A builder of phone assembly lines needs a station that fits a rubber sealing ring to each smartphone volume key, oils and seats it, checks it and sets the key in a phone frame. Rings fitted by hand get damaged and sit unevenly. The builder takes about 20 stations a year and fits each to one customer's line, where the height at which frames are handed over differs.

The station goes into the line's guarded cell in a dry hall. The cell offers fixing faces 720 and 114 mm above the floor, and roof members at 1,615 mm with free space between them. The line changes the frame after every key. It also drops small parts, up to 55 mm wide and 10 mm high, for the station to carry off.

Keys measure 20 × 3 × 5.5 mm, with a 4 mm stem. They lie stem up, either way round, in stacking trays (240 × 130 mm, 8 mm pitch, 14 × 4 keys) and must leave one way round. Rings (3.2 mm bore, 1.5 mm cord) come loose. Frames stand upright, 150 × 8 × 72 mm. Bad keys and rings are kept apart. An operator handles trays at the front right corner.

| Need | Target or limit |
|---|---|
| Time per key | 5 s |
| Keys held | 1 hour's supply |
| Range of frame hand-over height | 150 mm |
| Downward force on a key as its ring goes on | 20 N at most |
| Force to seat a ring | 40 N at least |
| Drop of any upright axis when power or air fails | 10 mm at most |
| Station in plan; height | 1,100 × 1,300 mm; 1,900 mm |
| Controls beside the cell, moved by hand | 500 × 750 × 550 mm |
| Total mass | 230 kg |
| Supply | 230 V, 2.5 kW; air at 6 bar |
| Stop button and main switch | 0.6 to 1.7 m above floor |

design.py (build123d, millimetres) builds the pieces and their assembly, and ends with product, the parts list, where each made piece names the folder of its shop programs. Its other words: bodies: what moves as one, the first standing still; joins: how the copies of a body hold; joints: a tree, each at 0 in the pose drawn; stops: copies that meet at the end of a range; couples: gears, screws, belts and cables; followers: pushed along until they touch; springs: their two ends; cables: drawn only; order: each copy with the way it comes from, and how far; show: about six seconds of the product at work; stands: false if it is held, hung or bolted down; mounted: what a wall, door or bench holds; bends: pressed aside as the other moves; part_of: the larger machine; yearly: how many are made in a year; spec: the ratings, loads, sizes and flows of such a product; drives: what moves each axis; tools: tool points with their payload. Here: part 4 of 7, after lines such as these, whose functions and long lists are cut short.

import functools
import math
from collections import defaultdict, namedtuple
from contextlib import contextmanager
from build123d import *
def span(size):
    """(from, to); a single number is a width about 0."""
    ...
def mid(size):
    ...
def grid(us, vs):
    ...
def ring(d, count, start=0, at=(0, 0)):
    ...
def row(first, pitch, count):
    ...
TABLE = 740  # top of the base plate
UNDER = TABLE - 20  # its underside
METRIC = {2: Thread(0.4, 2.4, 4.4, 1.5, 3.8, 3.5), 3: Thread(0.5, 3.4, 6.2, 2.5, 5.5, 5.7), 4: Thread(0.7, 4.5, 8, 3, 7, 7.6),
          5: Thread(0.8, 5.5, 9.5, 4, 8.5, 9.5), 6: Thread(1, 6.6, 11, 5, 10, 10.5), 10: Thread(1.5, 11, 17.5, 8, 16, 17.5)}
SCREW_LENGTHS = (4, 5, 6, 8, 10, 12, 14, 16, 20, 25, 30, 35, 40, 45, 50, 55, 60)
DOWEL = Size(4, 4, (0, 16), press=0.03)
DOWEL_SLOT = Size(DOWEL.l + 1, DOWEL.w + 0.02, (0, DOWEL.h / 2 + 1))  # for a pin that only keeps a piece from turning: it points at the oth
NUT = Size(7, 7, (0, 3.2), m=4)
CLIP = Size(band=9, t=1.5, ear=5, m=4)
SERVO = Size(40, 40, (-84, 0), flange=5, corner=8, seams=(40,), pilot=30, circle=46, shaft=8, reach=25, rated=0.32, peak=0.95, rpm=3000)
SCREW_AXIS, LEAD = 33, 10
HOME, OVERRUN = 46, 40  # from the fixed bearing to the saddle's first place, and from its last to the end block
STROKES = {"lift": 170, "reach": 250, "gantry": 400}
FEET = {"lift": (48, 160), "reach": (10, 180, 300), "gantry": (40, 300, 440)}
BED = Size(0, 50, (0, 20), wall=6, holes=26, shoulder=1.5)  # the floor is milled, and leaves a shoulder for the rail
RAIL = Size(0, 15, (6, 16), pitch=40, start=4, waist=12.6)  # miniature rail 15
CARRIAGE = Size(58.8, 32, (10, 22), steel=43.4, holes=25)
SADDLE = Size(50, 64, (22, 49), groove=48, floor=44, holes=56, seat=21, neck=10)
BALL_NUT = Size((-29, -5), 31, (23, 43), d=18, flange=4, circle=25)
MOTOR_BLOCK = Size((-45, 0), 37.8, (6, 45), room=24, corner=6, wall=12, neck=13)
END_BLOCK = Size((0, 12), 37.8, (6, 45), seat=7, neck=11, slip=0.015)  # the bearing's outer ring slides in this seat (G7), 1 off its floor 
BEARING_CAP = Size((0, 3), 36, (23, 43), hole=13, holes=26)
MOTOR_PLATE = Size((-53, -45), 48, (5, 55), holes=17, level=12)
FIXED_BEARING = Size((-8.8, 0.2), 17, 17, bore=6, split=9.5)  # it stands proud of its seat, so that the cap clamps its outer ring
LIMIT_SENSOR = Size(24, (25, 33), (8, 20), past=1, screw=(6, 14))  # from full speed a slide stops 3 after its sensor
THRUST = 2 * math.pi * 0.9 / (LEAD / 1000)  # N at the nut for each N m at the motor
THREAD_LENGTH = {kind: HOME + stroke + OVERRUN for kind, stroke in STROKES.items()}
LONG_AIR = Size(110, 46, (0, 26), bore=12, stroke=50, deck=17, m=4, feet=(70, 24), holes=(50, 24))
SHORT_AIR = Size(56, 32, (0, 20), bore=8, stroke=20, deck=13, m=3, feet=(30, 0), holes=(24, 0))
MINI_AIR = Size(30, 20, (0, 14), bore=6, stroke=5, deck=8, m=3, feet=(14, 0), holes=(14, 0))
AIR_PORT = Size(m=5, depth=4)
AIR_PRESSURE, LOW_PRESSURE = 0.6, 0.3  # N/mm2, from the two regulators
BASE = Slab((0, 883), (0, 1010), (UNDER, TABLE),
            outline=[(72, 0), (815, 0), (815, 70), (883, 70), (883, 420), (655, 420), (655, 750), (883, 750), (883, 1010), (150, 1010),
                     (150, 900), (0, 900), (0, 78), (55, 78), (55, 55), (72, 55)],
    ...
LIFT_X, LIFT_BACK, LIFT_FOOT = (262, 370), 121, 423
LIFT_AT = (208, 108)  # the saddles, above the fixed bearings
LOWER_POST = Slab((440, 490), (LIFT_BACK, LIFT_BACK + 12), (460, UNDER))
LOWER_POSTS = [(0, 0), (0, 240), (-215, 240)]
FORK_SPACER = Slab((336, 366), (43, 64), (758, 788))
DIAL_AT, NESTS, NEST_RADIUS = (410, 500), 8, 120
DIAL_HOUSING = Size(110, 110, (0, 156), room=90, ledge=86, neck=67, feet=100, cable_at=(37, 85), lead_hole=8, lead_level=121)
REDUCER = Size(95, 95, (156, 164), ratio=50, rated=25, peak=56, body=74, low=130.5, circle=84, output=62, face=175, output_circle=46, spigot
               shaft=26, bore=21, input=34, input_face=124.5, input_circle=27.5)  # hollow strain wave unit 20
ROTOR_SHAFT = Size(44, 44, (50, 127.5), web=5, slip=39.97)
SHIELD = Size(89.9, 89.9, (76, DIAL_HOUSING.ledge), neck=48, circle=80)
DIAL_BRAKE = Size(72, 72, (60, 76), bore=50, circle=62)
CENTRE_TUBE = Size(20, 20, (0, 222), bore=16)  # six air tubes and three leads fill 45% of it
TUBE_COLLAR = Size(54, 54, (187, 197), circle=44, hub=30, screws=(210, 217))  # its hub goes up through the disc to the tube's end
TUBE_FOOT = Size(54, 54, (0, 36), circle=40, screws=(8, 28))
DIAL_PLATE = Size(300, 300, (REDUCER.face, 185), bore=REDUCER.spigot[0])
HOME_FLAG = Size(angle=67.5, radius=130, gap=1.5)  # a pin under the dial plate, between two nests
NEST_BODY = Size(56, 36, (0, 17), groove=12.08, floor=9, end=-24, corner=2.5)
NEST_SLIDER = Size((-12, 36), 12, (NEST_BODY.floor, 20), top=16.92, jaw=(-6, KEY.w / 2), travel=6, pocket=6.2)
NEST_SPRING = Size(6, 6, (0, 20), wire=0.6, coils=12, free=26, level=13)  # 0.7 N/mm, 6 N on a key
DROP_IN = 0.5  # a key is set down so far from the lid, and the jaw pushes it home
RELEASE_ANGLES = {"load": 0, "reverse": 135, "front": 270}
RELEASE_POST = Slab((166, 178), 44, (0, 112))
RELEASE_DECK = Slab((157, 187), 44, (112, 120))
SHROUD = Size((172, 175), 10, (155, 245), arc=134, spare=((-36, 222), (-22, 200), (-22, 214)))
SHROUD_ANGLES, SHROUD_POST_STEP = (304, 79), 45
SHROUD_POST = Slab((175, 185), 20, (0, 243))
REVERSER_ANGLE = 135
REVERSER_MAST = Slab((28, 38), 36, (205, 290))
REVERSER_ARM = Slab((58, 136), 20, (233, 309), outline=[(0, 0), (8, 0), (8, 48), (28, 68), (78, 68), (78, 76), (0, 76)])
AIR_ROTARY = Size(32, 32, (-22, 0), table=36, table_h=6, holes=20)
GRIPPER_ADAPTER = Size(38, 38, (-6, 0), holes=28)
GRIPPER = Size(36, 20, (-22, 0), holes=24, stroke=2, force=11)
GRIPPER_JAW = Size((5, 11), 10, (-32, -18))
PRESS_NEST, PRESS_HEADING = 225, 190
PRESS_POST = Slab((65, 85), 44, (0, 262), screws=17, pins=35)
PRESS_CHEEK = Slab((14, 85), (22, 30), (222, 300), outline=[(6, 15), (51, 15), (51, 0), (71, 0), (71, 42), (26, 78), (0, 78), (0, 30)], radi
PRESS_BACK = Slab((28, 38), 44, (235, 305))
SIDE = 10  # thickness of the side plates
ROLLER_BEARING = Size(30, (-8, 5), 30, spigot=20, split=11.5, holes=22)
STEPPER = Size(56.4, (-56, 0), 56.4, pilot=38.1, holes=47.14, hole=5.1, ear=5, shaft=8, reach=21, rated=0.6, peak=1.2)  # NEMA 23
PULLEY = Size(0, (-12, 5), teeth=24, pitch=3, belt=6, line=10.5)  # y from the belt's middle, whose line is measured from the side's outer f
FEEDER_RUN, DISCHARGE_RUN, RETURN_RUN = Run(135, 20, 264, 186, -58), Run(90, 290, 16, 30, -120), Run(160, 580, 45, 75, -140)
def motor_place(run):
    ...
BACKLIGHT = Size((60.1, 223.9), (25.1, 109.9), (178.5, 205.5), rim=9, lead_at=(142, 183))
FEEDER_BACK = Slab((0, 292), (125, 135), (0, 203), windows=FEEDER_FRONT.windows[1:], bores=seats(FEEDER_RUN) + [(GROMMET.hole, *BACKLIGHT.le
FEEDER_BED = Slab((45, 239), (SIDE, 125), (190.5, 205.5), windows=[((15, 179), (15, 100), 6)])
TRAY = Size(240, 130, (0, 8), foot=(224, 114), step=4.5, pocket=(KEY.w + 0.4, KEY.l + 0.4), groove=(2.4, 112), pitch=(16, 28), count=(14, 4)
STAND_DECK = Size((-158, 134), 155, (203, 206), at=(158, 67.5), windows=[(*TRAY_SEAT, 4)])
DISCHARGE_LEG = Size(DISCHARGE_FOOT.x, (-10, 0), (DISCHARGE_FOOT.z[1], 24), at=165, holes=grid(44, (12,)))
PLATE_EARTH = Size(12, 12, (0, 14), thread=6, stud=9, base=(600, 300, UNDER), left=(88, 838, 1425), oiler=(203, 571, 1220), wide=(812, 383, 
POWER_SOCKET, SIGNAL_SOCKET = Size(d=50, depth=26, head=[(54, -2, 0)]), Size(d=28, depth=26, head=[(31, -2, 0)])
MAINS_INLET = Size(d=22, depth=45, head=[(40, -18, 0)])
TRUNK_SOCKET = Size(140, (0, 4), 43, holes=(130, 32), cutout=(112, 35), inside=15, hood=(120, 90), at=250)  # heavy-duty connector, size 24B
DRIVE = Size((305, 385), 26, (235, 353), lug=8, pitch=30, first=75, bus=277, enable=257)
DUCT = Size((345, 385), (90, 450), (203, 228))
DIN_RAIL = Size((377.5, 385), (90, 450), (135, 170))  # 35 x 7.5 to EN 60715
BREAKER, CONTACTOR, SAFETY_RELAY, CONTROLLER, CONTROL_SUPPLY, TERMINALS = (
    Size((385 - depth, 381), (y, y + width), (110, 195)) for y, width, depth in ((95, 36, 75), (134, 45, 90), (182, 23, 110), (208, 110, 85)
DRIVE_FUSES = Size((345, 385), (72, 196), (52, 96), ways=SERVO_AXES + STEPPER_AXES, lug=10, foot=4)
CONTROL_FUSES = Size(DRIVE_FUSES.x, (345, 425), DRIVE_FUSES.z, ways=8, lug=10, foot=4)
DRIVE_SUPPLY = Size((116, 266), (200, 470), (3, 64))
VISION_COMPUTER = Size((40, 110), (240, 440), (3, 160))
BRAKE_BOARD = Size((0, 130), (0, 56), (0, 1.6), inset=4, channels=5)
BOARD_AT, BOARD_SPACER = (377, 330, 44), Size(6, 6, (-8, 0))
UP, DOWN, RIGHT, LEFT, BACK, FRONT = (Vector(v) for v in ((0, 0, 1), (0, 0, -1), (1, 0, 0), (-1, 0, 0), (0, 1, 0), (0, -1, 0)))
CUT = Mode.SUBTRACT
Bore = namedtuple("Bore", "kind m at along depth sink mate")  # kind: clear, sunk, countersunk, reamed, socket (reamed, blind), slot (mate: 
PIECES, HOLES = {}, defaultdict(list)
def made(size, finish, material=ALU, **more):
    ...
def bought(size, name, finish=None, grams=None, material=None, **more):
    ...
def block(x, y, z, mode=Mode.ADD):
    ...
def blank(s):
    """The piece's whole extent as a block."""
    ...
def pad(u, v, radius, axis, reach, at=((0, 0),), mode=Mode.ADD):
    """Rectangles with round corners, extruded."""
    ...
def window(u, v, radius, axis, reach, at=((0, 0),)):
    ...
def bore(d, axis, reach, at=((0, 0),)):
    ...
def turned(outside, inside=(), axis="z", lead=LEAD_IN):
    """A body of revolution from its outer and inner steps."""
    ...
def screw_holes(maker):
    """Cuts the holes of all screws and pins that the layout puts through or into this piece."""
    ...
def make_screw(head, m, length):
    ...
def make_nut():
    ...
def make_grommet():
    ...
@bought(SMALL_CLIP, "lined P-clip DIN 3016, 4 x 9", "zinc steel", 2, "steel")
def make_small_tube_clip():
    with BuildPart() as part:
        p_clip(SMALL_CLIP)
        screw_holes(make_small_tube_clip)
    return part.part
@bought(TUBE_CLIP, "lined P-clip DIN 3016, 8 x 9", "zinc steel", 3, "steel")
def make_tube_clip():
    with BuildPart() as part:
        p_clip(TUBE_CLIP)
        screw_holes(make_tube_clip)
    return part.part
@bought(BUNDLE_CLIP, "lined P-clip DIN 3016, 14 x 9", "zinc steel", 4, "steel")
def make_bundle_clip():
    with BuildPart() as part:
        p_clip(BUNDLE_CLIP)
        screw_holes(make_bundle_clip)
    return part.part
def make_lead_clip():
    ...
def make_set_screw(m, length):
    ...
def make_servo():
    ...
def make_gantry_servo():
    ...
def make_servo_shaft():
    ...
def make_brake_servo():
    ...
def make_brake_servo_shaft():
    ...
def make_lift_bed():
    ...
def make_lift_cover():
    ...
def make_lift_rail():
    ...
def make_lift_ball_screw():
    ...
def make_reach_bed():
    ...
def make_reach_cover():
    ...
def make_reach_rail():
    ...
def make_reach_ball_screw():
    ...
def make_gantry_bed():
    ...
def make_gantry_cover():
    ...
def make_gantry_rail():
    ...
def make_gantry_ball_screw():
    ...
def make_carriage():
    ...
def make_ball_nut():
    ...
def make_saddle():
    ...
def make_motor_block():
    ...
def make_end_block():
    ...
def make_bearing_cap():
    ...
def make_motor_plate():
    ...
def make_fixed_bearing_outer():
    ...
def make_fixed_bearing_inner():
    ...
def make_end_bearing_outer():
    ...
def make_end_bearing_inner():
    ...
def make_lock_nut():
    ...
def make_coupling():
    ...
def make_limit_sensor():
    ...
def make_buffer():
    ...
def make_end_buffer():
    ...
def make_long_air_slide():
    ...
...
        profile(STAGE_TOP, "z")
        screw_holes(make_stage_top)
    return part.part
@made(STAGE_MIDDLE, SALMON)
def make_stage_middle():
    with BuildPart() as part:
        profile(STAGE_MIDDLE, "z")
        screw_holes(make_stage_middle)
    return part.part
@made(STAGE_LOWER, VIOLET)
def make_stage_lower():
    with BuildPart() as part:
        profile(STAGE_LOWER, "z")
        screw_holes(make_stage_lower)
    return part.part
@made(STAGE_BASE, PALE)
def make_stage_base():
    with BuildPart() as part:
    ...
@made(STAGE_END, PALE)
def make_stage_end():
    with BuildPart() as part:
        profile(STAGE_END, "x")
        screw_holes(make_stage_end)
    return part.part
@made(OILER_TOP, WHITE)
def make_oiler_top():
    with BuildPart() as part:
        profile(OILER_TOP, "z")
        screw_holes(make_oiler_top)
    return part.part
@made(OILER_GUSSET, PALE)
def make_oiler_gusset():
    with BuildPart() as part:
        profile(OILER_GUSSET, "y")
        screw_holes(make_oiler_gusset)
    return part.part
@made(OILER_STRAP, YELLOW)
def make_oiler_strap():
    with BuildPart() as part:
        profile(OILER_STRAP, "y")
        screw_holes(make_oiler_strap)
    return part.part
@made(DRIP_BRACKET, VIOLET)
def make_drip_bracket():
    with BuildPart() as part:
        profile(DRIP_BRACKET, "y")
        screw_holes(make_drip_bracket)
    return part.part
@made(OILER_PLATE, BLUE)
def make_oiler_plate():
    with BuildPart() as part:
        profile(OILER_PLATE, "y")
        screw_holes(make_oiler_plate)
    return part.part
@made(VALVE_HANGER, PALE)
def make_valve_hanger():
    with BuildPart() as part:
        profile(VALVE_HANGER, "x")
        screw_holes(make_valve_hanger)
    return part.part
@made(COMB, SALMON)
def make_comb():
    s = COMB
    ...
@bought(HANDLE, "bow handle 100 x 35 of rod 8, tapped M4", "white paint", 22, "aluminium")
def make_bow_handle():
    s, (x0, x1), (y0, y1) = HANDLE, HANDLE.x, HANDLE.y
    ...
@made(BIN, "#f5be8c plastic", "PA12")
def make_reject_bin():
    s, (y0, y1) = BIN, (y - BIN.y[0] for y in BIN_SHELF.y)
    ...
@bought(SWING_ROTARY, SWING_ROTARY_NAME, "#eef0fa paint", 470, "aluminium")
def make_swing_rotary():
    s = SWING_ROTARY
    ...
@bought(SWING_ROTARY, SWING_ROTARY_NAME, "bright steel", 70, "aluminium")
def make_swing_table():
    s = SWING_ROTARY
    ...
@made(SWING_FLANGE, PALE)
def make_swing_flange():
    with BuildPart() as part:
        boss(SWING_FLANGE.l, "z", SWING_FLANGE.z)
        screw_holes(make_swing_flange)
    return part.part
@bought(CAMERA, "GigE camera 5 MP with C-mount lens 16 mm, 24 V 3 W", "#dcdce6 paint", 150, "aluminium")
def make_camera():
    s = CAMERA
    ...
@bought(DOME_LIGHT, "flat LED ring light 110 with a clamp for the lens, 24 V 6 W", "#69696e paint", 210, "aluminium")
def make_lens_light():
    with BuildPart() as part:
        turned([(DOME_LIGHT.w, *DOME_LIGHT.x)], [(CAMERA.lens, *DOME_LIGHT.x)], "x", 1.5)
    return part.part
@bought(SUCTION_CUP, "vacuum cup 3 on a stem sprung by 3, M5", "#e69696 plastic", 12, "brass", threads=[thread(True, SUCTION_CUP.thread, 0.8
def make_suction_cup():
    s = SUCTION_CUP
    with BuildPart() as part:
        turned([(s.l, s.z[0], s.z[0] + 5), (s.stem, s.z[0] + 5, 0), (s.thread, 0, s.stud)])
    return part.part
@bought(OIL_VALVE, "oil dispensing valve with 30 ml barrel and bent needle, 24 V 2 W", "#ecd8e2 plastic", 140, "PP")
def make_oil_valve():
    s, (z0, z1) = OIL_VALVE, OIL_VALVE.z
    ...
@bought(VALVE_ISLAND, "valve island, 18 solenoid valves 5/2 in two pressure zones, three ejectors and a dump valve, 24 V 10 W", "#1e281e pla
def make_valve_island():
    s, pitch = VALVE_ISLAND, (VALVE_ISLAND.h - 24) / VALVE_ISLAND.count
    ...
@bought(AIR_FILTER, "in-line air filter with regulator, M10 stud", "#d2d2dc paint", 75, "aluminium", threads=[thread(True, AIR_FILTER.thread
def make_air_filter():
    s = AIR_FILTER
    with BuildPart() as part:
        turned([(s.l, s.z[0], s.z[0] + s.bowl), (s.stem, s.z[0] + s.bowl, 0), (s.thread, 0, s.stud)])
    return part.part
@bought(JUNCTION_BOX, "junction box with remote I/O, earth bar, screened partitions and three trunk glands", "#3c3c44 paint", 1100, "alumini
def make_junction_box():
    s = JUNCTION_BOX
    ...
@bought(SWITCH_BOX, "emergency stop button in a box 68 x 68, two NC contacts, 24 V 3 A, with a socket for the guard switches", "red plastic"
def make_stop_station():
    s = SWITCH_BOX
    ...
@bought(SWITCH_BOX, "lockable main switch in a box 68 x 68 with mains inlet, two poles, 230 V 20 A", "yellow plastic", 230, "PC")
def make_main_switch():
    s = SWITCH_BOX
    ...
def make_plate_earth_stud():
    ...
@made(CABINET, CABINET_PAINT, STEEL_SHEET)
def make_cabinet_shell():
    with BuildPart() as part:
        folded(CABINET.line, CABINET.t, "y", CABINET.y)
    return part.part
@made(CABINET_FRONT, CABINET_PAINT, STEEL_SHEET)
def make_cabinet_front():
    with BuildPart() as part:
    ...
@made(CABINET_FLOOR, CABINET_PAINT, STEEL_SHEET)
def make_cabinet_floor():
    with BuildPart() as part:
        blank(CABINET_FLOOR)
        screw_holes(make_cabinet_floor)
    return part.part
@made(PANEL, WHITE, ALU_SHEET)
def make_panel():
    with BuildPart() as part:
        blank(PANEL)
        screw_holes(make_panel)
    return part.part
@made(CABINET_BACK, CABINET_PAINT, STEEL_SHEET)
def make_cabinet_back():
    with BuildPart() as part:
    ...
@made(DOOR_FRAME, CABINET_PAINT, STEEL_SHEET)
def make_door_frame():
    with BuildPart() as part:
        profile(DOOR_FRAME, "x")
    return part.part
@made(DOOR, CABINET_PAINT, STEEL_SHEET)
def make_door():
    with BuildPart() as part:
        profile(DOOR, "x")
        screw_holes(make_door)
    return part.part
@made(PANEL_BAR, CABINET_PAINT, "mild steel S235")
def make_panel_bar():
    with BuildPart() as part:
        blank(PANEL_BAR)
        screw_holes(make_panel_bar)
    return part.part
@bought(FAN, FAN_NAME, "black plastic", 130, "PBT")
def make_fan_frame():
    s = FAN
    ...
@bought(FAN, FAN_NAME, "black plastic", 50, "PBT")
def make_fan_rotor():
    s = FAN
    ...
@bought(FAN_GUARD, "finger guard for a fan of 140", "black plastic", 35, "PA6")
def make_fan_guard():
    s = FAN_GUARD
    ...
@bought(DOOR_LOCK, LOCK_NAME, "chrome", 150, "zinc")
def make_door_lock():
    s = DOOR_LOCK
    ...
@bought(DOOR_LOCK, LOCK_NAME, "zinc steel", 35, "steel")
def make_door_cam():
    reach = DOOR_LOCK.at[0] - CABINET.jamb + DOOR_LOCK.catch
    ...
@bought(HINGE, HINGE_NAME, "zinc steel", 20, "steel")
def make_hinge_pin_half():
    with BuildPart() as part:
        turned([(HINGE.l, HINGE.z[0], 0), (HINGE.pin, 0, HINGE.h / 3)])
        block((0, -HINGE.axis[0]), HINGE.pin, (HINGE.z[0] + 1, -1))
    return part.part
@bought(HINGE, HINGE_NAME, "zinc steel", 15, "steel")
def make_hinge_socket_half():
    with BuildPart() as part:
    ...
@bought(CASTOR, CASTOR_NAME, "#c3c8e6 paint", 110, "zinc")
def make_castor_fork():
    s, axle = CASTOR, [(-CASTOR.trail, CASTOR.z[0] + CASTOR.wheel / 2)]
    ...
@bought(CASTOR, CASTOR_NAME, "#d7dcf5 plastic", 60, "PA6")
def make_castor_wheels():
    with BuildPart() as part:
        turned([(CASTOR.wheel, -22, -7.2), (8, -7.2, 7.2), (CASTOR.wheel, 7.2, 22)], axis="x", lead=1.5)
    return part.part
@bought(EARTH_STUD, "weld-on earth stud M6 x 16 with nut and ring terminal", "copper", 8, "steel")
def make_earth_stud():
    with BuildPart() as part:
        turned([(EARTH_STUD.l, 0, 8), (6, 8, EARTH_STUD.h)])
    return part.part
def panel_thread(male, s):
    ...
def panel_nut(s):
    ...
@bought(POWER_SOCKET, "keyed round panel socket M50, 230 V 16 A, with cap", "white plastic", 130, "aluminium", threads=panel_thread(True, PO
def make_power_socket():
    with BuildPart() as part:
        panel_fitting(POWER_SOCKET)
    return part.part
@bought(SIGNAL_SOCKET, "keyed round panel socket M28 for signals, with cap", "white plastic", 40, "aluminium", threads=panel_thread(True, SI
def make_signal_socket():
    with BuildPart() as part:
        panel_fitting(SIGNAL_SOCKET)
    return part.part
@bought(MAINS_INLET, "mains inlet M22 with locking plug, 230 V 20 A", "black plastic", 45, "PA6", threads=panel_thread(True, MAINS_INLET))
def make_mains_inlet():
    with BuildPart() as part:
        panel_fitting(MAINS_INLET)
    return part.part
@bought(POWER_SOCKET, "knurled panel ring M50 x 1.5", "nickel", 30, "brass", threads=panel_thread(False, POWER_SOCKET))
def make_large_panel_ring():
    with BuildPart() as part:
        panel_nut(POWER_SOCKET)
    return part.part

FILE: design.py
@bought(SIGNAL_SOCKET, "knurled panel ring M28 x 1.5", "nickel", 18, "brass", threads=panel_thread(False, SIGNAL_SOCKET))
def make_middle_panel_ring():
    with BuildPart() as part:
        panel_nut(SIGNAL_SOCKET)
    return part.part


@bought(MAINS_INLET, "knurled panel ring M22 x 1.5", "nickel", 14, "brass", threads=panel_thread(False, MAINS_INLET))
def make_small_panel_ring():
    with BuildPart() as part:
        panel_nut(MAINS_INLET)
    return part.part


def trunk_socket():
    """A flanged base with its insert, and the plug's hood latched on it."""
    s = TRUNK_SOCKET
    pad(s.x, s.z, 3, "y", s.y)
    pad(*(v - 1 for v in s.cutout), 2, "y", (-s.inside, 0))
    pad(s.hood[0], s.z, 6, "y", (0, s.hood[1]))


@bought(TRUNK_SOCKET, "heavy-duty connector 24B with hood, 108 poles 10 A and earth, coding A", "#8c8c94 paint", 480, "aluminium")
def make_motor_socket():
    with BuildPart() as part:
        trunk_socket()
        screw_holes(make_motor_socket)
    return part.part


@bought(TRUNK_SOCKET, "heavy-duty connector 24B with hood, 108 poles and screen, coding B", "#8c8c94 paint", 480, "aluminium")
def make_feedback_socket():
    with BuildPart() as part:
        trunk_socket()
        screw_holes(make_feedback_socket)
    return part.part


@bought(TRUNK_SOCKET, "heavy-duty connector 24B with hood, five gigabit modules and 12 poles, coding C", "#8c8c94 paint", 480, "aluminium")
def make_camera_socket():
    with BuildPart() as part:
        trunk_socket()
        screw_holes(make_camera_socket)
    return part.part


def drive_case():
    s, (z0, z1) = DRIVE, DRIVE.z
    block((s.x[1] - 3, s.x[1]), s.y, s.z)
    block(s.x, s.y, (z0 + s.lug + 2, z1 - s.lug - 2))
    pad(10, 28, 1, "x", (s.x[0] - 8, s.x[0]), [(0, z0 + 32), (0, z1 - 32)])  # plugs


@bought(DRIVE, "servo drive 48 V, 10 A, 30 A peak, with safe torque off", "#32323c paint", 280, "aluminium")
def make_servo_drive():
    with BuildPart() as part:
        drive_case()
        screw_holes(make_servo_drive)
    return part.part


@bought(DRIVE, "stepper drive 48 V, 4.2 A", "#1e4632 paint", 250, "aluminium")
def make_stepper_drive():
    with BuildPart() as part:
        drive_case()
        screw_holes(make_stepper_drive)
    return part.part


@bought(DUCT, "slotted wiring duct 25 x 40", "grey plastic", 90, "PVC")
def make_wiring_duct():
    s = DUCT
    with BuildPart() as part:
        blank(s)
        block((s.x[0], s.x[1] - 2), s.y, (s.z[0] + 2, s.z[1] - 2), CUT)
        window((s.x[0] - 5, s.x[1] - 10), 6, 2, "z", s.z, [(0, y) for y in row(s.y[0] + 15, 30, 12)])
        screw_holes(make_wiring_duct)
    return part.part


@bought(DIN_RAIL, "top-hat rail 35 x 7.5, 360 long", "zinc steel", 125, "steel")
def make_din_rail():
    s, (x0, x1), (z0, z1) = DIN_RAIL, DIN_RAIL.x, DIN_RAIL.z
    with BuildPart() as part:
        block((x0, x0 + 1), s.y, s.z)
        block(s.x, s.y, (z0 + 4, z1 - 4))
        block((x0, x1 - 1), s.y, (z0 + 5, z1 - 5), CUT)
        screw_holes(make_din_rail)
    return part.part


def rail_device(s):
    """A case with a stepped front, hooked behind both lips of the rail."""
    lip, (z0, z1) = DIN_RAIL.x[0], DIN_RAIL.z
    block((s.x[0] + 16, s.x[1]), s.y, s.z)
    block(s.x, s.y, (s.z[0] + 20, s.z[1] - 20))
    block((lip, lip + 1), s.y, DIN_RAIL.z, CUT)
    block((lip, s.x[1]), s.y, (z0 + 2, z1 - 2), CUT)


@bought(BREAKER, "circuit breaker with 30 mA residual current trip, two poles, 230 V C16, with rail clip", "white plastic", 220, "PA6")
def make_breaker():
    with BuildPart() as part:
        rail_device(BREAKER)
    return part.part


@bought(CONTACTOR, "safety contactor 48 V 80 A, coil 24 V, with rail clip", "grey plastic", 380, "PA6")
def make_contactor():
    with BuildPart() as part:
        rail_device(CONTACTOR)
    return part.part


@bought(SAFETY_RELAY, "two-channel safety relay 24 V, with rail clip", "yellow plastic", 190, "PA6")
def make_safety_relay():
    with BuildPart() as part:
        rail_device(SAFETY_RELAY)
    return part.part


@bought(CONTROLLER, "motion PLC, 16 axes, 24 V 15 W, with rail clip", "dark grey plastic", 520, "PC")
def make_controller():
    with BuildPart() as part:
        rail_device(CONTROLLER)
    return part.part


@bought(CONTROL_SUPPLY, "power supply 230 V to 24 V 10 A, with rail clip", "aluminium", 800, "aluminium")
def make_control_supply():
    with BuildPart() as part:
        rail_device(CONTROL_SUPPLY)
    return part.part


@bought(TERMINALS, "terminal row 6 mm2 with earth terminals, 41 A, with rail clip", "grey plastic", 200, "PA6")
def make_terminal_row():
    with BuildPart() as part:
        rail_device(TERMINALS)
    return part.part


def fuse_block(s):
    pitch = (s.w - 2 * s.lug) / s.ways
    block((s.x[1] - s.foot, s.x[1]), s.y, s.z)
    pad(pitch - 0.5, s.z, 1, "x", s.x, [(y, 0) for y in row(s.y[0] + s.lug + pitch / 2, pitch, s.ways)])


@bought(DRIVE_FUSES, "fuse block 58 V 80 A, 14 ways: one fuse 15 A, eight 7.5 A, five 5 A", "black plastic", 210, "PA6")
def make_drive_fuse_block():
    with BuildPart() as part:
        fuse_block(DRIVE_FUSES)
        screw_holes(make_drive_fuse_block)
    return part.part


@bought(CONTROL_FUSES, "fuse block 24 V, 8 ways: one fuse 6.3 A, one 4 A, four 2 A, two 0.5 A", "black plastic", 120, "PA6")
def make_control_fuse_block():
    with BuildPart() as part:
        fuse_block(CONTROL_FUSES)
        screw_holes(make_control_fuse_block)
    return part.part

@bought(DRIVE_SUPPLY, "enclosed power supply 230 V to 48 V 62 A, 3000 W, with earth terminal", "aluminium", 3000, "aluminium")
def make_drive_supply():
    with BuildPart() as part:
        pad(DRIVE_SUPPLY.x, DRIVE_SUPPLY.z, 2, "y", DRIVE_SUPPLY.y)
        screw_holes(make_drive_supply)
    return part.part


@bought(VISION_COMPUTER, "fanless vision computer with light controller, 24 V 60 W", "#32323c paint", 2300, "aluminium")
def make_vision_computer():
    s = VISION_COMPUTER
    with BuildPart() as part:
        blank(s)
        window(4, 20, 1, "y", s.y, [(x, s.z[1]) for x in row(s.x[0] + 8, 9, 7)])  # fins
        screw_holes(make_vision_computer)
    return part.part


BOARD_HOLES = grid((BRAKE_BOARD.inset, BRAKE_BOARD.l - BRAKE_BOARD.inset), (BRAKE_BOARD.inset, BRAKE_BOARD.w - BRAKE_BOARD.inset))


@made(BRAKE_BOARD, "green", "FR4")
def make_brake_board():
    with BuildPart() as part:
        blank(BRAKE_BOARD)
        bore(3.2, "z", BRAKE_BOARD.z, BOARD_HOLES)
    return part.part


@bought(BOARD_SPACER, "spacer sleeve 6 x 3.2 x 8", "white plastic", 0.2, "PA6")
def make_board_spacer():
    with BuildPart() as part:
        turned([(BOARD_SPACER.l, *BOARD_SPACER.z)], [(3.2, *BOARD_SPACER.z)], lead=0)
    return part.part


# ==================== Layout, in the order of assembly ====================
Copy = namedtuple("Copy", "name maker frame place body")
HERE, APPROACH = Location(), 40
PLACES, BODIES, ORDER = defaultdict(list), defaultdict(list, frame=[]), [[]]
JOINS, JOINTS, COUPLES, DRIVES, STOPS, SPRINGS, FOLLOWERS, BENDS, TOOLS, MOUNTED = ([] for _ in range(10))
EARTHS, CLIPS = {}, {}


def spot(frame, *point):
    return [round(v, 3) for v in (frame * Pos(*point)).position]


def aim(frame, way):
    return [round(v, 5) for v in (frame * Pos(way)).position - frame.position]


def facing(origin, x_way, z_way):
    return Plane(origin, x_dir=x_way, z_dir=z_way).location


def numbered(title, place, body):
    PLACES[title].append(place)
    BODIES[body].append(f"{title}-{len(PLACES[title])}")
    return BODIES[body][-1]


def step(names, frame, way, travel=APPROACH, before=None):
    """The next step of the order, or one ahead of the copy named before."""
    steps = ORDER[-1]
    index = next((k for k, other in enumerate(steps) if before in other.get("put", ())), len(steps))
    steps.insert(index, {"put": names, "from": aim(frame, way), "travel": travel})


def put(maker, frame=HERE, body="frame", way=UP, travel=APPROACH, **how):
    """Places a copy, which comes from way. Without a way it comes in with the copy before it."""
    place = frame * Pos(maker.size.origin)
    copy = Copy(numbered(maker.title, place, body), maker, frame, place, body)
    if how:
        ORDER[-1].append({"put": [copy.name], **how})
    elif way is None:
        ORDER[-1][-1]["put"].append(copy.name)
    else:
        step([copy.name], frame, way, travel)
    return copy


@contextmanager
def bench(name, frame=HERE, way=UP, travel=APPROACH, path=None):
    """What is put inside is built aside, and then comes in as one."""
    ORDER.append([])
    yield
    steps = ORDER.pop()
    ORDER[-1].append({"group": name, "steps": steps})
    if path:
        ORDER[-1].append({"put": ["@" + name], "path": path})
    else:
        step(["@" + name], frame, way, travel)


def extent(copy, frame):
    """A copy's three spans, measured in a frame."""
    shift, s = frame.inverse() * copy.frame, copy.maker.size
    return [(min(v), max(v)) for v in zip(*(spot(shift, x, y, z) for x in s.x for y in s.y for z in s.z))]


def note_hole(copy, frame, kind, m, point, along, depth, sink=0, mate=(0, 0, 0)):
    own = copy.place.inverse() * frame
    hole = Bore(kind, m, tuple(spot(own, *point)), tuple(aim(own, along)), round(depth, 2), sink, tuple(aim(own, mate)))
    holes = HOLES[copy.maker.title]
    for k, other in enumerate(holes):  # copies of a piece share their holes
        if min(math.dist(hole.at, end) for end in (other.at, [p + v * other.depth for p, v in zip(other.at, other.along)])) < 0.05:
            holes[k] = max(other, hole, key=lambda h: (h.depth, h.sink))
            return
    holes.append(hole)

def bolt(new, old, way, m, at=2, head="Cap", back=False, face=None, grip=None, deep=None, sink=None, through=False, gap=0, path=None, nuts=None):
    """Screws new to old; way points from old to new, and all is measured in new's frame. The screws pass through new, or with back through old.
    at: their places on the joint face, or how many are spread along it. face, grip and deep: the joint's level, the thickness under the
    heads and the thickness that is tapped, where these aren't the pieces' extents. Head "Sunk" is a cap screw in a counterbore.
    gap: a sheet or a clamped ring that lies between. path: the screws' way in, if it isn't straight. With nuts, the moves by which they come, the screws pass through both pieces."""
    k = [abs(v) for v in way].index(1)
    sign, a, b = tuple(way)[k], new.maker.size.spans, extent(old, new.frame)
    face = a[k][sign < 0] if face is None else face
    thick = abs(a[k][sign > 0] - face), abs(face - b[k][sign < 0])
    upper, lower, out = (old, new, -way) if back else (new, old, way)
    grip, deep = grip or thick[back], deep or thick[not back]
    if isinstance(at, int):
        u, v = ((max(a[i][0], b[i][0]), min(a[i][1], b[i][1])) for i in range(3) if i != k)
        long = max(u[1] - u[0], v[1] - v[0])
        pitch = (long - 2 * max(1.5 * m, min(long / 5, 25))) // max(at - 1, 1)
        places = row(-pitch * (at - 1) / 2, pitch, at)
        at = [(mid(u) + p, mid(v)) if long == u[1] - u[0] else (mid(u), mid(v) + p) for p in places]
    sink = (sink or m + 0.5) if head == "Sunk" else 0
    pitch, held, deep = METRIC[m].pitch, grip - sink + gap, deep - gap
    bite = deep + NUT.h if nuts else m * (2 if "plastic" in PIECES[lower.maker.title]["finish"] else 1.5)
    length = min(n for n in SCREW_LENGTHS if n - held >= bite - 0.01)
    if length - held > deep + 0.01 and not nuts:
        length = max(n for n in SCREW_LENGTHS if n - held <= deep + 0.01)
    tapped = math.ceil(length - held + 1.5 * pitch)
    if nuts:
        kind, tapped = "clear", deep
    elif "bought" in PIECES[lower.maker.title]:
        kind, tapped = "tapped", min(tapped, deep + 0.5)
    else:
        kind, tapped = ("blind", tapped) if tapped + 2 * pitch + 0.3 * m + 1 <= deep and not through else ("tapped", deep)
    names, seats, style = [], [], "Cap" if head == "Sunk" else head
    for pair in at:
        point = Vector(*pair[:k], face, *pair[k:])
        note_hole(upper, new.frame, head.lower() if "unk" in head else "clear", m, point + out * grip, -out, grip, sink)
        note_hole(lower, new.frame, kind, m, point - out * gap, -out, tapped)
        names.append(numbered(f"{style} screw M{m}x{length}", new.frame * Plane(point + out * (grip - sink), z_dir=out).location, upper.body))
        seats.append(new.frame * Plane(point - out * deep, z_dir=-out).location)
    step(names, new.frame, out, length + sink + 2)
    if path:
        ORDER[-1][-1] = {"put": names, "path": path}
    for seat, moves in zip(seats, nuts or ()):
        put(make_nut, seat, upper.body, path=moves)


def mount(maker, old, way, m, at=2, frame=None, **how):
    """Puts a piece on another, and screws through it."""
    new = put(maker, old.frame if frame is None else frame, old.body, way)
    bolt(new, old, way, m, at, **how)
    return new


def stand(maker, old, way, m, at=2, frame=None, head="Sunk", **how):
    """Puts a piece on another, and screws into it from behind."""
    return mount(maker, old, way, m, at, frame, head=head, back=True, **how)


def on_foot(maker, foot_maker):
    """An upright, screwed on its foot plate aside; the foot is screwed to the base plate."""
    with bench(foot_maker.title.lower()):
        foot = put(foot_maker)
        upright = stand(maker, foot, UP, 5)
    bolt(foot, base, UP, 5, foot_maker.size.holes, "Sunk")
    return upright


def to_cell(foot, m, length, at, top, grip, sink=0):
    """Screws that go down through a piece into the frame of the line's cell."""
    for x, y in at:
        note_hole(foot, foot.frame, "sunk" if sink else "clear", m, (x, y, top), DOWN, grip, sink)
    step([numbered(f"Frame screw M{m}x{length}", foot.frame * Pos(x, y, top - sink), "frame") for x, y in at], HERE, UP)


def set_screw(hub, m, length, tip, out, wall):
    """A set screw in a hub, with its point at tip."""
    note_hole(hub, hub.frame, "tapped", m, Vector(tip) + out * wall, -out, wall + m / 4)
    step([numbered(f"Set screw M{m}x{length}", hub.frame * Plane(Vector(tip) + out * length, z_dir=out).location, hub.body)], hub.frame, out, wall + 2)


def dowels(new, old, way, at, deep=None, spigot=False):
    """Dowel pins that come from way, are pressed into old by half their length, and locate new: the first by a reamed hole, the second by a slot.
    With spigot, old's spigot stands at the first place instead of a pin. The pins go in through new, or before it where it is thicker than they are long.
    All is measured in new's frame."""
    k = [abs(v) for v in way].index(1)
    (a0, a1), (b0, b1), bite, names = new.maker.size.spans[k], extent(old, new.frame)[k], DOWEL.h / 2, []
    face, deep, blind = a0 if tuple(way)[k] > 0 else a1, deep or b1 - b0, a1 - a0 > DOWEL.h
    kind, depth = ("reamed", deep) if deep <= DOWEL.h else ("socket", bite + 2)
    first, *others = points = [Vector(*place[:k], face, *place[k:]) for place in at]
    if not spigot:
        note_hole(new, new.frame, "socket" if blind else "reamed", DOWEL.l, first, way, bite + 2 if blind else a1 - a0)
    for point in others:
        note_hole(new, new.frame, "slot", DOWEL.l, point, way, DOWEL_SLOT.h if blind else a1 - a0, mate=first - point)
    for point in others if spigot else points:
        note_hole(old, new.frame, kind, DOWEL.l - DOWEL.press, point, -way, depth)
        names.append(numbered(make_dowel_pin.title, new.frame * Plane(point - way * bite, z_dir=way).location, new.body))
        JOINS.append([names[-1], old.name, "press"])
    step(names, new.frame, way, before=new.name if blind else None)


def tube_pin(hub, tube):
    """A dowel pin, pressed into a hub, that clocks it by a reamed hole in the centre tube's wall."""
    inner, outer, rim, level = CENTRE_TUBE.bore / 2, CENTRE_TUBE.l / 2, hub.maker.size.l / 2, mid(hub.maker.size.z)
    note_hole(hub, hub.frame, "reamed", DOWEL.l - DOWEL.press, (-rim, 0, level), RIGHT, rim - inner)
    note_hole(tube, hub.frame, "reamed", DOWEL.l, (-outer, 0, level), RIGHT, outer - inner + 1)
    join(put(make_dowel_pin, hub.frame * facing((-inner, 0, level), UP, LEFT)), hub, "press")


def join(a, b, how):
    JOINS.append([a.name, b.name, how])


def grommet(wall, point, out):
    join(put(make_grommet, wall.frame * Plane(point, z_dir=out).location), wall, "press")


def clip(name, maker, old, frame):
    """Screws a P-clip on a face; the frame's z points out of that face."""
    CLIPS[name] = mount(maker, old, UP, CLIP.m, [(maker.size.screw, 0)], frame, head="Button", grip=CLIP.t)


def welded_clip(name, sheet, frame):
    CLIPS[name] = put(make_lead_clip, frame, sheet.body)
    join(CLIPS[name], sheet, "weld")


def earth(plate, point, out):
    """An earth stud in a plate's bare thread."""
    stud = put(make_plate_earth_stud, Plane(point, z_dir=out).location)
    note_hole(plate, stud.frame, "tapped", PLATE_EARTH.thread, (0, 0, 0), DOWN, min(plate.maker.size.l, plate.maker.size.w, plate.maker.size.h))
    EARTHS[plate.maker.title] = stud


def joint(name, kind, on, frame, point, axis, travel=None, **more):
    """A joint; the body that it moves has the same name."""
    JOINTS.append({"name": name, "type": kind, "on": on, "moves": name, "at": spot(frame, *point), "axis": aim(frame, axis),
                   **({"range": list(travel)} if travel else {}), **more})


def drive(name, fixed, moving, rated, peak, speed, brake=False):
    DRIVES.append({"joint": name, "by": [fixed.name, moving.name], "rated": round(rated, 2), "peak": round(peak, 2), "speed": speed, "brake": brake})


def pair(fixed, moving, frame, on, body, way=UP):
    """The fixed and the moving part of a bought unit, in one step."""
    return put(fixed, frame, on, way), put(moving, frame, body, None)


def copies(maker):
    return [place * maker() for place in PLACES[maker.title]]


def screws(head, m, length):
    shape = make_set_screw(m, length) if head == "Set" else make_screw(head.replace("Frame", "Cap"), m, length)
    return [place * shape for place in PLACES[f"{head} screw M{m}x{length}"]]


Slide = namedtuple("Slide", "bed saddle motor motor_block end_block sensors")
SLIDE_PIECES = {"lift": (make_lift_bed, make_lift_rail, make_lift_ball_screw, make_lift_cover, make_brake_servo),
                "reach": (make_reach_bed, make_reach_rail, make_reach_ball_screw, make_reach_cover, make_servo),
                "gantry": (make_gantry_bed, make_gantry_rail, make_gantry_ball_screw, make_gantry_cover, make_gantry_servo)}
AIR_PIECES = {LONG_AIR: (make_long_air_slide, make_long_air_table), SHORT_AIR: (make_short_air_slide, make_short_air_table),
              MINI_AIR: (make_mini_air_slide, make_mini_air_table)}
SLIDES, AIR_SLIDES, LOCKS = {}, {}, {}


def servo(maker, frame, seat, body):
    case, shaft = pair(maker, make_brake_servo_shaft if maker is make_brake_servo else make_servo_shaft, frame, seat.body, body, DOWN)
    bolt(case, seat, DOWN, 4, ring(SERVO.circle, 2, 45), grip=SERVO.flange)
    return case, shaft


def guide_rail(maker, frame, bed, body, at):
    """A rail on its bed, with the carriage at x = at. The carriage is pushed aside for the screws under it."""
    rail, carriage = put(maker, frame, bed.body), put(make_carriage, frame * Pos(at, 0, 0), body, None)
    count = int((maker.size.l - 8) // RAIL.pitch) + 1
    stations = row(mid(maker.size.x) - RAIL.pitch * (count - 1) / 2, RAIL.pitch, count)
    for covered in (False, True):
        bolt(rail, bed, UP, 3, [(x, 0) for x in stations if (abs(x - at) < CARRIAGE.l / 2 + 4) == covered], "Sunk", sink=4.5)
    ORDER[-1][-1]["aside"] = {carriage.name: aim(frame, RIGHT * math.copysign(2 * RAIL.pitch, mid(maker.size.x) - at))}
    return carriage


def ball_slide(name, kind, frame, at, support):
    """A servo slide with its saddle at x = at, built on the bench and screwed to support."""
    bed_maker, rail_maker, screw_maker, cover_maker, motor_maker = SLIDE_PIECES[kind]
    on, rotor, length = support.body, name + " screw", THREAD_LENGTH[kind]
    moving, axis, far = frame * Pos(at, 0, 0), frame * Pos(0, 0, SCREW_AXIS), Pos(length, 0, 0)
    with bench(name + " slide", frame):
        bed = put(bed_maker, frame, on)
        carriage = guide_rail(rail_maker, frame, bed, name, at)
        with bench(name + " spindle", frame):
            saddle = put(make_saddle, moving, name)
            nut, screw = put(make_ball_nut, moving, name, LEFT), put(screw_maker, axis, rotor, None)
            bolt(nut, saddle, LEFT, 3, ring(BALL_NUT.circle, 2, 30, (0, SCREW_AXIS)) + ring(BALL_NUT.circle, 2, -30, (0, SCREW_AXIS)), face=SADDLE.x[0])
        bolt(saddle, carriage, UP, 3, grid(CARRIAGE.holes, CARRIAGE.holes), "Sunk", grip=SADDLE.floor - SADDLE.z[0], deep=4, sink=6)
        with bench(name + " fixed end", frame, LEFT):
            housing = put(make_motor_block, frame, on)
            _, inner = pair(make_fixed_bearing_outer, make_fixed_bearing_inner, axis, on, rotor, RIGHT)
            proud = FIXED_BEARING.x[1]
            cap = mount(make_bearing_cap, housing, RIGHT, 3, grid(BEARING_CAP.holes, (SCREW_AXIS,)), frame * Pos(proud, 0, 0), head="Countersunk",
                        deep=MOTOR_BLOCK.wall, gap=proud)
            join(put(make_buffer, axis * Pos(proud + BEARING_CAP.l, 0, 0), on, RIGHT), cap, "glue")
        bolt(housing, bed, UP, 4, [(-36, 0), (-12, 0)], "Countersunk", back=True, deep=15)
        put(make_lock_nut, axis, rotor, LEFT)
        with bench(name + " free end", frame, RIGHT):
            end = put(make_end_block, frame * far, on)
            _, end_inner = pair(make_end_bearing_outer, make_end_bearing_inner, axis * far, on, rotor, LEFT)
            join(put(make_end_buffer, axis * far, on, LEFT), end, "glue")
        bolt(end, bed, UP, 4, grid((END_BLOCK.l / 2,), BED.holes), "Countersunk", back=True)
        coupling = put(make_coupling, axis, rotor, LEFT)
        plate = mount(make_motor_plate, housing, LEFT, 4, grid(MOTOR_PLATE.holes, (MOTOR_PLATE.level,)), head="Sunk")
        motor, shaft = servo(motor_maker, frame * facing((MOTOR_PLATE.x[0], 0, SCREW_AXIS), UP, RIGHT), plate, rotor)
        sensors = [mount(make_limit_sensor, bed, BACK, 3, [LIMIT_SENSOR.screw], frame * Pos(x, 0, 0), head="Sunk", deep=BED.wall)
                   for x in (HOME - SADDLE.l / 2 - LIMIT_SENSOR.past, length - OVERRUN + SADDLE.l / 2 + LIMIT_SENSOR.past)]
    bolt(bed, support, UP, 4, [(x, y) for x in FEET[kind] for y in span(BED.holes)], "Button", grip=BED.wall)
    cover = mount(cover_maker, end, UP, 3, grid((length + END_BLOCK.l / 2,), BED.holes), frame, head="Button")
    bolt(cover, housing, UP, 3, grid((-MOTOR_BLOCK.wall / 2,), BED.holes + 4), "Button")
    for a, b, how in ((inner, screw, "press"), (end_inner, screw, "press"), (coupling, screw, "clamp"), (coupling, shaft, "clamp")):
        join(a, b, how)
    joint(name, "slide", on, moving, (0, 0, CARRIAGE.z[1]), RIGHT, (HOME - at, HOME + STROKES[kind] - at))
    joint(rotor, "hinge", on, axis, (0, 0, 0), RIGHT)
    COUPLES.append({"follows": rotor, "drive": name, "ratio": -360 / LEAD, "between": [screw.name, nut.name], "unit": True})
    drive(name, motor, shaft, SERVO.rated * THRUST, SERVO.peak * THRUST, SERVO.rpm * LEAD / 60, motor_maker is make_brake_servo)
    SLIDES[name] = Slide(bed, saddle, motor, housing, end, sensors)
    return SLIDES[name]


def on_saddle(maker, slide, frame=HERE, head="Sunk", **how):
    """Screws a plate on a slide's saddle."""
    saddle = slide.saddle
    plate = put(maker, frame, saddle.body, Vector(aim(frame.inverse() * saddle.frame, UP)))
    bolt(saddle, plate, DOWN, 4, grid(BED.holes, SADDLE.holes), head, back=True, **how)
    return plate


def check_valve(cylinder, place):
    """Screws a check valve into the port at place, whose x points inward."""
    note_hole(cylinder, place, "tapped", AIR_PORT.m, (0, 0, 0), RIGHT, AIR_PORT.depth)
    return put(make_pilot_check_valve, place, cylinder.body, LEFT)


def air_pair(name, s, frame, on, out=0, pressure=AIR_PRESSURE):
    """A guided air slide with its joint and drive; out: how far its table stands out. Check valves lock the upright ones that carry a load."""
    body, table = put(AIR_PIECES[s][0], frame, on), put(AIR_PIECES[s][1], frame * Pos(out, 0, 0), name, None)
    if aim(frame, RIGHT)[2] and s is not MINI_AIR:
        LOCKS[name] = [check_valve(body, frame * Pos(s.x[0], y, s.deck / 2)) for y in span(s.w / 2)]
    joint(name, "slide", on, frame, (0, 0, s.deck), RIGHT, (-out, s.stroke - out))
    force = 2 * pressure * math.pi * s.bore ** 2 / 4
    drive(name, body, table, 0.75 * force, force, 250, name in LOCKS)
    AIR_SLIDES[name] = body
    return body, table


def air_slide(name, s, frame, support, out=0, pressure=AIR_PRESSURE):
    """An air slide, screwed to support from behind."""
    body, table = air_pair(name, s, frame, support.body, out, pressure)
    bolt(body, support, UP, s.m, grid(*s.feet), "Sunk", back=True, deep=s.deck - 2)
    return table


def on_table(maker, table, frame=HERE, head="Sunk", **how):
    """Screws a piece on an air slide's table."""
    s = table.maker.size
    piece = put(maker, frame, table.body, Vector(aim(frame.inverse() * table.frame, UP)))
    bolt(table, piece, DOWN, s.m, grid(*s.holes), head, back=True, deep=s.h - s.deck - 1.6, **how)
    return piece


# ---- Base plate and lifts
base = put(make_base_plate)
to_cell(base, *BASE.bolt, BASE.bolts, TABLE, BASE.h, sink=11)


def build_lifts():
    with bench("lifts", HERE, DOWN):
        wall = put(make_lift_wall)
        stems = []
        for name, x, at, maker in zip(("platform lift", "fork lift"), LIFT_X, LIFT_AT, (make_platform_stem, make_fork_stem)):
            slide = ball_slide(name, "lift", facing((x, LIFT_BACK, LIFT_FOOT), UP, FRONT), at, wall)
            stems.append(on_saddle(maker, slide))
        mount(make_handover, mount(make_platform, stems[0], FRONT, 4, grid((300, 320), (820,)), head="Sunk"), UP, 4, head="Sunk")
        spacer = stand(make_fork_spacer, stems[1], FRONT, 4, grid((342, 360), (FORK_SPACER.z[0] + 7,)))
        mount(make_fork, spacer, FRONT, 4, head="Sunk")
    bolt(wall, base, DOWN, 6, 3, "Sunk", back=True)
    posts = [stand(make_lower_post, base, DOWN, 6, frame=Pos(x, y, 0)) for x, y in LOWER_POSTS]
    plate = put(make_lower_plate, way=BACK)
    for post in posts:
        bolt(post, plate, UP, 5, grid((LOWER_POST.x[0] + 10, LOWER_POST.x[1] - 10), (mid(LOWER_POST.y),)), back=True)
    return plate


for r in DIAL_HOUSING.cable_at:
    grommet(base, (DIAL_AT[0], DIAL_AT[1] - r, UNDER), DOWN)
lower_plate = build_lifts()


# ---- Dial
DIAL = Pos(*DIAL_AT, TABLE)
GRIPPERS = {}


def gripper(name, frame, holder, **how):
    """A gripper under its holder, with a finger on each jaw."""
    case = put(make_gripper, frame, holder.body, DOWN)
    jaws = [put(make_gripper_jaw, frame * Rot(0, 0, 180 * k), f"{name} jaw {k + 1}", None) for k in range(2)]
    bolt(case, holder, DOWN, 3, grid(GRIPPER.holes, 0), back=True, deep=10, **how)
    for jaw in jaws:
        mount(make_finger, jaw, RIGHT, 3, [(0, GRIPPER_JAW.z[0] + 4.5)], head="Button")
        joint(jaw.body, "slide", holder.body, jaw.frame, (mid(GRIPPER_JAW.x), 0, GRIPPER.z[0]), LEFT, (0, GRIPPER.stroke))
        drive(jaw.body, case, jaw, GRIPPER.force, GRIPPER.force * 1.2, 50)
    GRIPPERS[name] = case
    return case


def build_dial_drive():
    with bench("dial drive", travel=CENTRE_TUBE.h + 10):
        housing = put(make_dial_housing, DIAL)
        dowels(base, housing, DOWN, ring(DIAL_HOUSING.feet, 2, 30, DIAL_AT))
        stator = put(make_dial_stator, DIAL)
        with bench("dial gear", travel=120):
            case, output = pair(make_reducer_housing, make_reducer_output, DIAL, "frame", "dial")
            wave = put(make_reducer_input, DIAL, "dial rotor", None)
            shaft = mount(make_rotor_shaft, wave, DOWN, 3, ring(REDUCER.input_circle, 6), face=REDUCER.input_face, grip=ROTOR_SHAFT.web, deep=5)
            rotor = put(make_dial_rotor, DIAL, "dial rotor", DOWN)
        bolt(case, housing, UP, 3, ring(REDUCER.circle, 12), deep=20)
        with bench("dial shield", way=DOWN, travel=100):
            shield = put(make_bearing_shield, DIAL)
            outer, inner = pair(make_rotor_bearing_outer, make_rotor_bearing_inner, DIAL, "frame", "dial rotor")
        bolt(shield, housing, DOWN, 4, ring(SHIELD.circle, 3), deep=20)
        brake, hub = pair(make_dial_brake, make_dial_brake_hub, DIAL, "frame", "dial rotor", DOWN)
        bolt(brake, shield, DOWN, 3, ring(DIAL_BRAKE.circle, 3, 60), "Sunk")
        reader, scale = pair(make_encoder_reader, make_encoder_ring, DIAL, "frame", "dial rotor", DOWN)
        bolt(reader, brake, DOWN, 3, ring(DIAL_BRAKE.circle, 3))
    bolt(housing, base, UP, 5, ring(DIAL_HOUSING.feet, 6), "Sunk", back=True)
    for a, b, how in ((stator, housing, "glue"), (rotor, shaft, "glue"), (inner, shaft, "press"), (outer, shield, "press"), (hub, shaft, "glue"), (scale, shaft, "glue")):
        join(a, b, how)
    joint("dial", "hinge", "frame", DIAL, (0, 0, REDUCER.z[1]), UP)
    joint("dial rotor", "hinge", "frame", DIAL, (0, 0, REDUCER.low), UP)
    COUPLES.append({"follows": "dial rotor", "drive": "dial", "ratio": -REDUCER.ratio, "between": [wave.name, output.name], "unit": True})
    drive("dial", stator, rotor, REDUCER.rated, REDUCER.peak, 280, True)
    return output


def build_nest(k, plate):
    frame, name = DIAL * Rot(0, 0, 360 / NESTS * k) * Pos(NEST_RADIUS, 0, DIAL_PLATE.z[1]), f"nest clamp {k + 1}"
    body = mount(make_nest_body, plate, UP, 4, grid((-19,), 25), frame, head="Sunk")
    dowels(body, plate, UP, grid((8,), 24))
    spring = put(make_nest_spring, frame * facing((NEST_BODY.end, 0, NEST_SPRING.level), UP, RIGHT), "dial", RIGHT)
    slider = put(make_nest_slider, frame, name, RIGHT)
    lid = mount(make_nest_lid, body, UP, 3, grid((20,), 24), head="Countersunk")
    joint(name, "slide", "dial", frame, (10, 0, NEST_SPRING.level), LEFT, (0, NEST_SLIDER.travel))
    STOPS.extend({"joint": name, "at": end, "between": [slider.name, lid.name]} for end in (0, NEST_SLIDER.travel))
    SPRINGS.append({"copy": spring.name, "from": ["dial", spot(spring.frame, 0, 0, 0)], "to": [name, spot(spring.frame, 0, 0, NEST_SPRING.h)]})
    return slider


def build_reverser(disc):
    frame = DIAL * Rot(0, 0, REVERSER_ANGLE)
    mast = stand(make_reverser_mast, disc, UP, 4, frame=frame)
    table = air_slide("reverser lift", SHORT_AIR, frame * facing((REVERSER_MAST.x[1], 0, 255), DOWN, RIGHT), mast)
    arm = on_table(make_reverser_arm, table, frame, grip=8)
    axis = frame * Pos(NEST_RADIUS - DROP_IN / 2, 0, REVERSER_ARM.z[1] - 8)
    case, rotor = pair(make_air_rotary, make_air_rotary_table, axis, arm.body, "reverser turn", DOWN)
    bolt(case, arm, DOWN, 3, grid(AIR_ROTARY.holes, 0), "Button", back=True)
    with bench("reverser hand", frame, RIGHT):
        adapter = put(make_gripper_adapter, axis * Pos(0, 0, AIR_ROTARY.z[0] - AIR_ROTARY.table_h) * Rot(0, 0, 90), rotor.body)
        gripper("reverser", adapter.frame * Pos(0, 0, -GRIPPER_ADAPTER.h), adapter, head="Sunk")
    bolt(adapter, rotor, DOWN, 3, grid(0, GRIPPER_ADAPTER.holes), deep=5)
    joint(rotor.body, "hinge", arm.body, axis, (0, 0, AIR_ROTARY.z[0]), UP, (0, 180))
    drive(rotor.body, case, rotor, 0.3, 0.35, 600)
    return case


def build_dial():
    foot = mount(make_tube_foot, base, UP, 4, ring(TUBE_FOOT.circle, 2, 45), DIAL, head="Sunk")
    dowels(foot, base, UP, ring(TUBE_FOOT.circle, 2, 135))
    tube = put(make_centre_tube, DIAL)
    tube_pin(foot, tube)
    for z in TUBE_FOOT.screws:
        set_screw(foot, 5, 12, (CENTRE_TUBE.l / 2, 0, z), RIGHT, (TUBE_FOOT.l - CENTRE_TUBE.l) / 2)
    home, flag_end = DIAL * Rot(0, 0, HOME_FLAG.angle) * Pos(HOME_FLAG.radius, 0, 0), DIAL_PLATE.z[1] - DOWEL.h
    post = stand(make_home_post, base, UP, 4, frame=home * Pos(0, -mid(LIMIT_SENSOR.y), 0))
    sensor = mount(make_limit_sensor, post, BACK, 3, [LIMIT_SENSOR.screw], post.frame * Pos(0, 0, flag_end - HOME_FLAG.gap - LIMIT_SENSOR.z[1]), head="Sunk")
    output = build_dial_drive()
    plate = mount(make_dial_plate, output, UP, 4, ring(REDUCER.output_circle, 8), head="Sunk", deep=6.5)
    dowels(plate, output, UP, [(0, 0), *ring(REDUCER.output_circle, 1, 180 / NESTS)], REDUCER.face - REDUCER.z[0], spigot=True)
    note_hole(plate, home, "reamed", DOWEL.l - DOWEL.press, (0, 0, DIAL_PLATE.z[1]), DOWN, DIAL_PLATE.h)
    join(put(make_dowel_pin, home * Pos(0, 0, flag_end), "dial"), plate, "press")
    sliders = [build_nest(k, plate) for k in range(NESTS)]
    collar = put(make_tube_collar, DIAL * Rot(0, 0, 180 / NESTS))
    tube_pin(collar, tube)
    with bench("centre disc"):
        disc = put(make_centre_disc, DIAL)
        rotary = build_reverser(disc)
    bolt(collar, disc, DOWN, 4, ring(TUBE_COLLAR.circle, 2, 90), "Sunk", back=True)
    dowels(disc, collar, UP, [(0, 0), *ring(TUBE_COLLAR.circle, 1, -180 / NESTS)], spigot=True)
    for z in TUBE_COLLAR.screws:
        set_screw(collar, 4, 5, (CENTRE_TUBE.l / 2, 0, z), RIGHT, (TUBE_COLLAR.hub - CENTRE_TUBE.l) / 2)
    for name, angle in RELEASE_ANGLES.items():
        frame = DIAL * Rot(0, 0, angle)
        post = stand(make_release_post, base, UP, 5, frame=frame)
        with bench(name + " release", frame, RIGHT):
            deck = put(make_release_deck, frame)
            table = air_slide(name + " release", MINI_AIR, frame * facing((mid(RELEASE_DECK.x), 0, RELEASE_DECK.z[1]), LEFT, UP), deck)
            finger = on_table(make_release_finger, table, frame, "Button", grip=7)
        bolt(deck, post, UP, 4, grid((mid(RELEASE_POST.x),), 32), "Sunk")
        slider = sliders[angle * NESTS // 360]
        FOLLOWERS.append({"joint": slider.body, "between": [slider.name, finger.name], "toward": -1})
    for angle in SHROUD_ANGLES:
        posts = [stand(make_shroud_post, base, UP, 4, grid((mid(SHROUD_POST.x),), 10), DIAL * Rot(0, 0, angle + k * SHROUD_POST_STEP)) for k in (-1, 0, 1)]
        shroud = put(make_shroud, DIAL * Rot(0, 0, angle))
        for turn, z in SHROUD.spare:
            note_hole(shroud, shroud.frame * Rot(0, 0, turn), "clear", 5, (SHROUD.x[1], 0, z), LEFT, SHROUD.l + 1)
        for post in posts:
            bolt(post, shroud, RIGHT, 3, grid(0, (SHROUD.z[0] + 15, SHROUD.z[1] - 15)), "Sunk", deep=SHROUD.l + 0.1, sink=3)
    frame = DIAL * Rot(0, 0, PRESS_NEST) * Pos(NEST_RADIUS, 0, 0) * Rot(0, 0, PRESS_HEADING - PRESS_NEST)
    with bench("press"):
        back = put(make_press_back, frame)
        on_table(make_press_punch, air_slide("press", SHORT_AIR, frame * facing((PRESS_BACK.x[0], 0, 272), DOWN, LEFT), back), frame)
        cheeks = [mount(make_press_cheek, back, way, 4, grid((mid(PRESS_BACK.x),), (245, 275)), frame * Pos(0, y, 0))
                  for way, y in ((BACK, 0), (FRONT, -sum(PRESS_CHEEK.y)))]
        post = put(make_press_post, frame, way=RIGHT)
        for cheek, way in zip(cheeks, (BACK, FRONT)):
            bolt(cheek, post, way, 4)
        dowels(base, post, DOWN, [spot(frame, mid(PRESS_POST.x), y, 0)[:2] for y in span(PRESS_POST.pins)])
    bolt(post, base, UP, 6, grid((mid(PRESS_POST.x),), PRESS_POST.screws), "Sunk", back=True)
    return rotary, sensor


reverser_rotary, home_sensor = build_dial()


# ---- Belt units
STEPPERS = {}


def rollers(name, makers, run, frame):
    return [put(maker, frame * Pos(x, 0, run.level), body, BACK) for maker, x, body in zip(makers, (run.drive, run.idler), (name, name + " idler"))]


def motor_side(name, maker, run, frame, shift=0, stepper=(make_stepper, make_stepper_shaft)):
    """The far side plate with its stepper, built aside."""
    x, z = motor_place(run)
    with bench(name + " motor side", frame, BACK):
        side = put(maker, frame * Pos(0, shift, 0))
        motor, shaft = pair(*stepper, frame * Pos(x, run.width - SIDE, z), "frame", name + " motor", FRONT)
        bolt(motor, side, FRONT, 4, grid(STEPPER.holes, STEPPER.holes), grip=STEPPER.ear)
    STEPPERS[name] = motor, shaft
    return side


def flat_drive(belt, first, second):
    COUPLES.append({"follows": second.body, "drive": first.body, "between": [second.name, first.name], "belt": belt.name})

def belt_drive(name, run, frame, sides, wheels):
    """Bearings for both rollers, and the toothed belt from the stepper to the first."""
    motor, shaft = STEPPERS[name]
    for wheel in wheels:
        for side, place in zip(sides, (Rot(0, 0, 180), Pos(0, run.width, 0))):
            case, inner = pair(make_roller_bearing_housing, make_roller_bearing_inner, wheel.frame * place, "frame", wheel.body, BACK)
            bolt(case, side, BACK, 3, grid(ROLLER_BEARING.holes, ROLLER_BEARING.holes), "Countersunk", face=0, through=True)
            join(inner, wheel, "glue")  # low-strength retaining compound
        joint(wheel.body, "hinge", "frame", wheel.frame, (0, 0, 0), BACK)
    joint(shaft.body, "hinge", "frame", shaft.frame, (0, 0, 0), BACK)
    line = wheels[0].frame * Pos(0, run.width + PULLEY.line, 0)
    driven, driver = put(make_pulley, line * Rot(0, 0, 180), name, FRONT), put(make_pulley, shaft.frame * Pos(0, SIDE + PULLEY.line, 0), shaft.body, BACK)
    toothed = put(make_timing_belt, line * Rot(0, -run.motor, 0), in_place="wound")  # endless; it goes on with its pulleys
    join(driven, wheels[0], "clamp")
    join(driver, shaft, "clamp")
    COUPLES.append({"follows": shaft.body, "drive": name, "between": [driver.name, driven.name], "belt": toothed.name})
    drive(name, motor, shaft, motor.maker.size.rated * 0.95, motor.maker.size.peak * 0.95, 800)


def anchor(legs):
    for post in legs:
        s = post.maker.size
        to_cell(post, 6, 20, s.holes, s.z[0] + s.foot, s.foot)


def build_feeder(name, frame):
    with bench(name):
        foot = put(make_feeder_foot, frame)
        front = mount(make_feeder_front, foot, FRONT, 5, 3, head="Sunk")
        tie = stand(make_feeder_tie, front, BACK, 4, grid((160, 272), (133,)))
        with bench(name + " bed", frame, BACK):
            bed = put(make_feeder_bed, frame)
            mount(make_backlight, bed, DOWN, 3, grid((53, 231), (mid(BACKLIGHT.y),)), face=FEEDER_BED.z[0])
        bolt(front, bed, FRONT, 4, head="Sunk", deep=15)
        wheels = rollers(name, (make_feeder_roller, make_feeder_idler), FEEDER_RUN, frame)
        belt = put(make_feeder_belt, frame, way=BACK)
        back = motor_side(name, make_feeder_back, FEEDER_RUN, frame, stepper=(make_long_stepper, make_long_stepper_shaft))
        bolt(back, foot, BACK, 5, 3, "Sunk")
        bolt(back, tie, BACK, 4, grid((160, 272), (133,)), "Sunk")
        bolt(back, bed, BACK, 4, head="Sunk", deep=15)
        grommet(back, (BACKLIGHT.lead_at[0], FEEDER_RUN.width, BACKLIGHT.lead_at[1]), BACK)
        belt_drive(name, FEEDER_RUN, frame, (front, back), wheels)
        flat_drive(belt, *wheels)
        for side in (front, back):
            mount(make_feeder_guide, side, UP, 3, grid((100, 184), (SIDE / 2,)), frame * Pos(0, side.maker.size.y[0], 0), head="Sunk")
    bolt(foot, base, UP, 6, grid((60, 150), (68,)), "Sunk", back=True)


def build_tray_stand(frame):
    with bench("tray stand"):
        foot = put(make_feeder_foot, frame)
        sides = [mount(make_feeder_front, foot, way, 5, 3, frame * Pos(0, y, 0), head=head) for way, y, head in ((FRONT, 0, "Sunk"), (BACK, FEEDER_BACK.y[0], "Cap"))]
        middle = frame * Pos(*STAND_DECK.at, 0)
        with bench("stand deck"):
            deck = put(make_stand_deck, middle)
            for angle in (0, 180):
                stand(make_stand_rail, deck, UP, 3, frame=middle * Rot(0, 0, angle), head="Button")
        for side in sides:
            bolt(side, deck, DOWN, 3, grid((100, 184), (SIDE / 2,)), "Countersunk", back=True)
    bolt(foot, base, UP, 6, grid((60, 150), (68,)), "Sunk", back=True)
    join(put(make_ring_tray, middle * Pos(0, 0, STAND_DECK.z[1] - TRAY.step)), deck, "rests")


def build_discharge(name, frame):
    run = DISCHARGE_RUN
    with bench(name, way=FRONT):
        bed = put(make_discharge_bed, frame)
        near = mount(make_discharge_side, bed, FRONT, 4)
        wheels = rollers(name, (make_discharge_roller, make_discharge_idler), run, frame)
        belt = put(make_discharge_belt, frame, way=BACK)
        far = motor_side(name, make_discharge_side, run, frame, run.width - SIDE)
        bolt(far, bed, BACK, 4)
        belt_drive(name, run, frame, (near, far), wheels)
        flat_drive(belt, *wheels)
        cover, legs = put(make_discharge_cover, frame), []
        for side, place in ((near, Pos(DISCHARGE_LEG.at, 0, 0)), (far, Pos(DISCHARGE_LEG.at, run.width, 0) * Rot(0, 0, 180))):
            bolt(side, cover, DOWN, 3, grid((130, 255), (SIDE / 2,)), "Button", back=True)
            upright = mount(make_discharge_leg, side, FRONT, 5, DISCHARGE_LEG.holes, frame * place, head="Button")
            legs.append(mount(make_discharge_foot, upright, DOWN, 4, 3, head="Sunk"))
    anchor(legs)
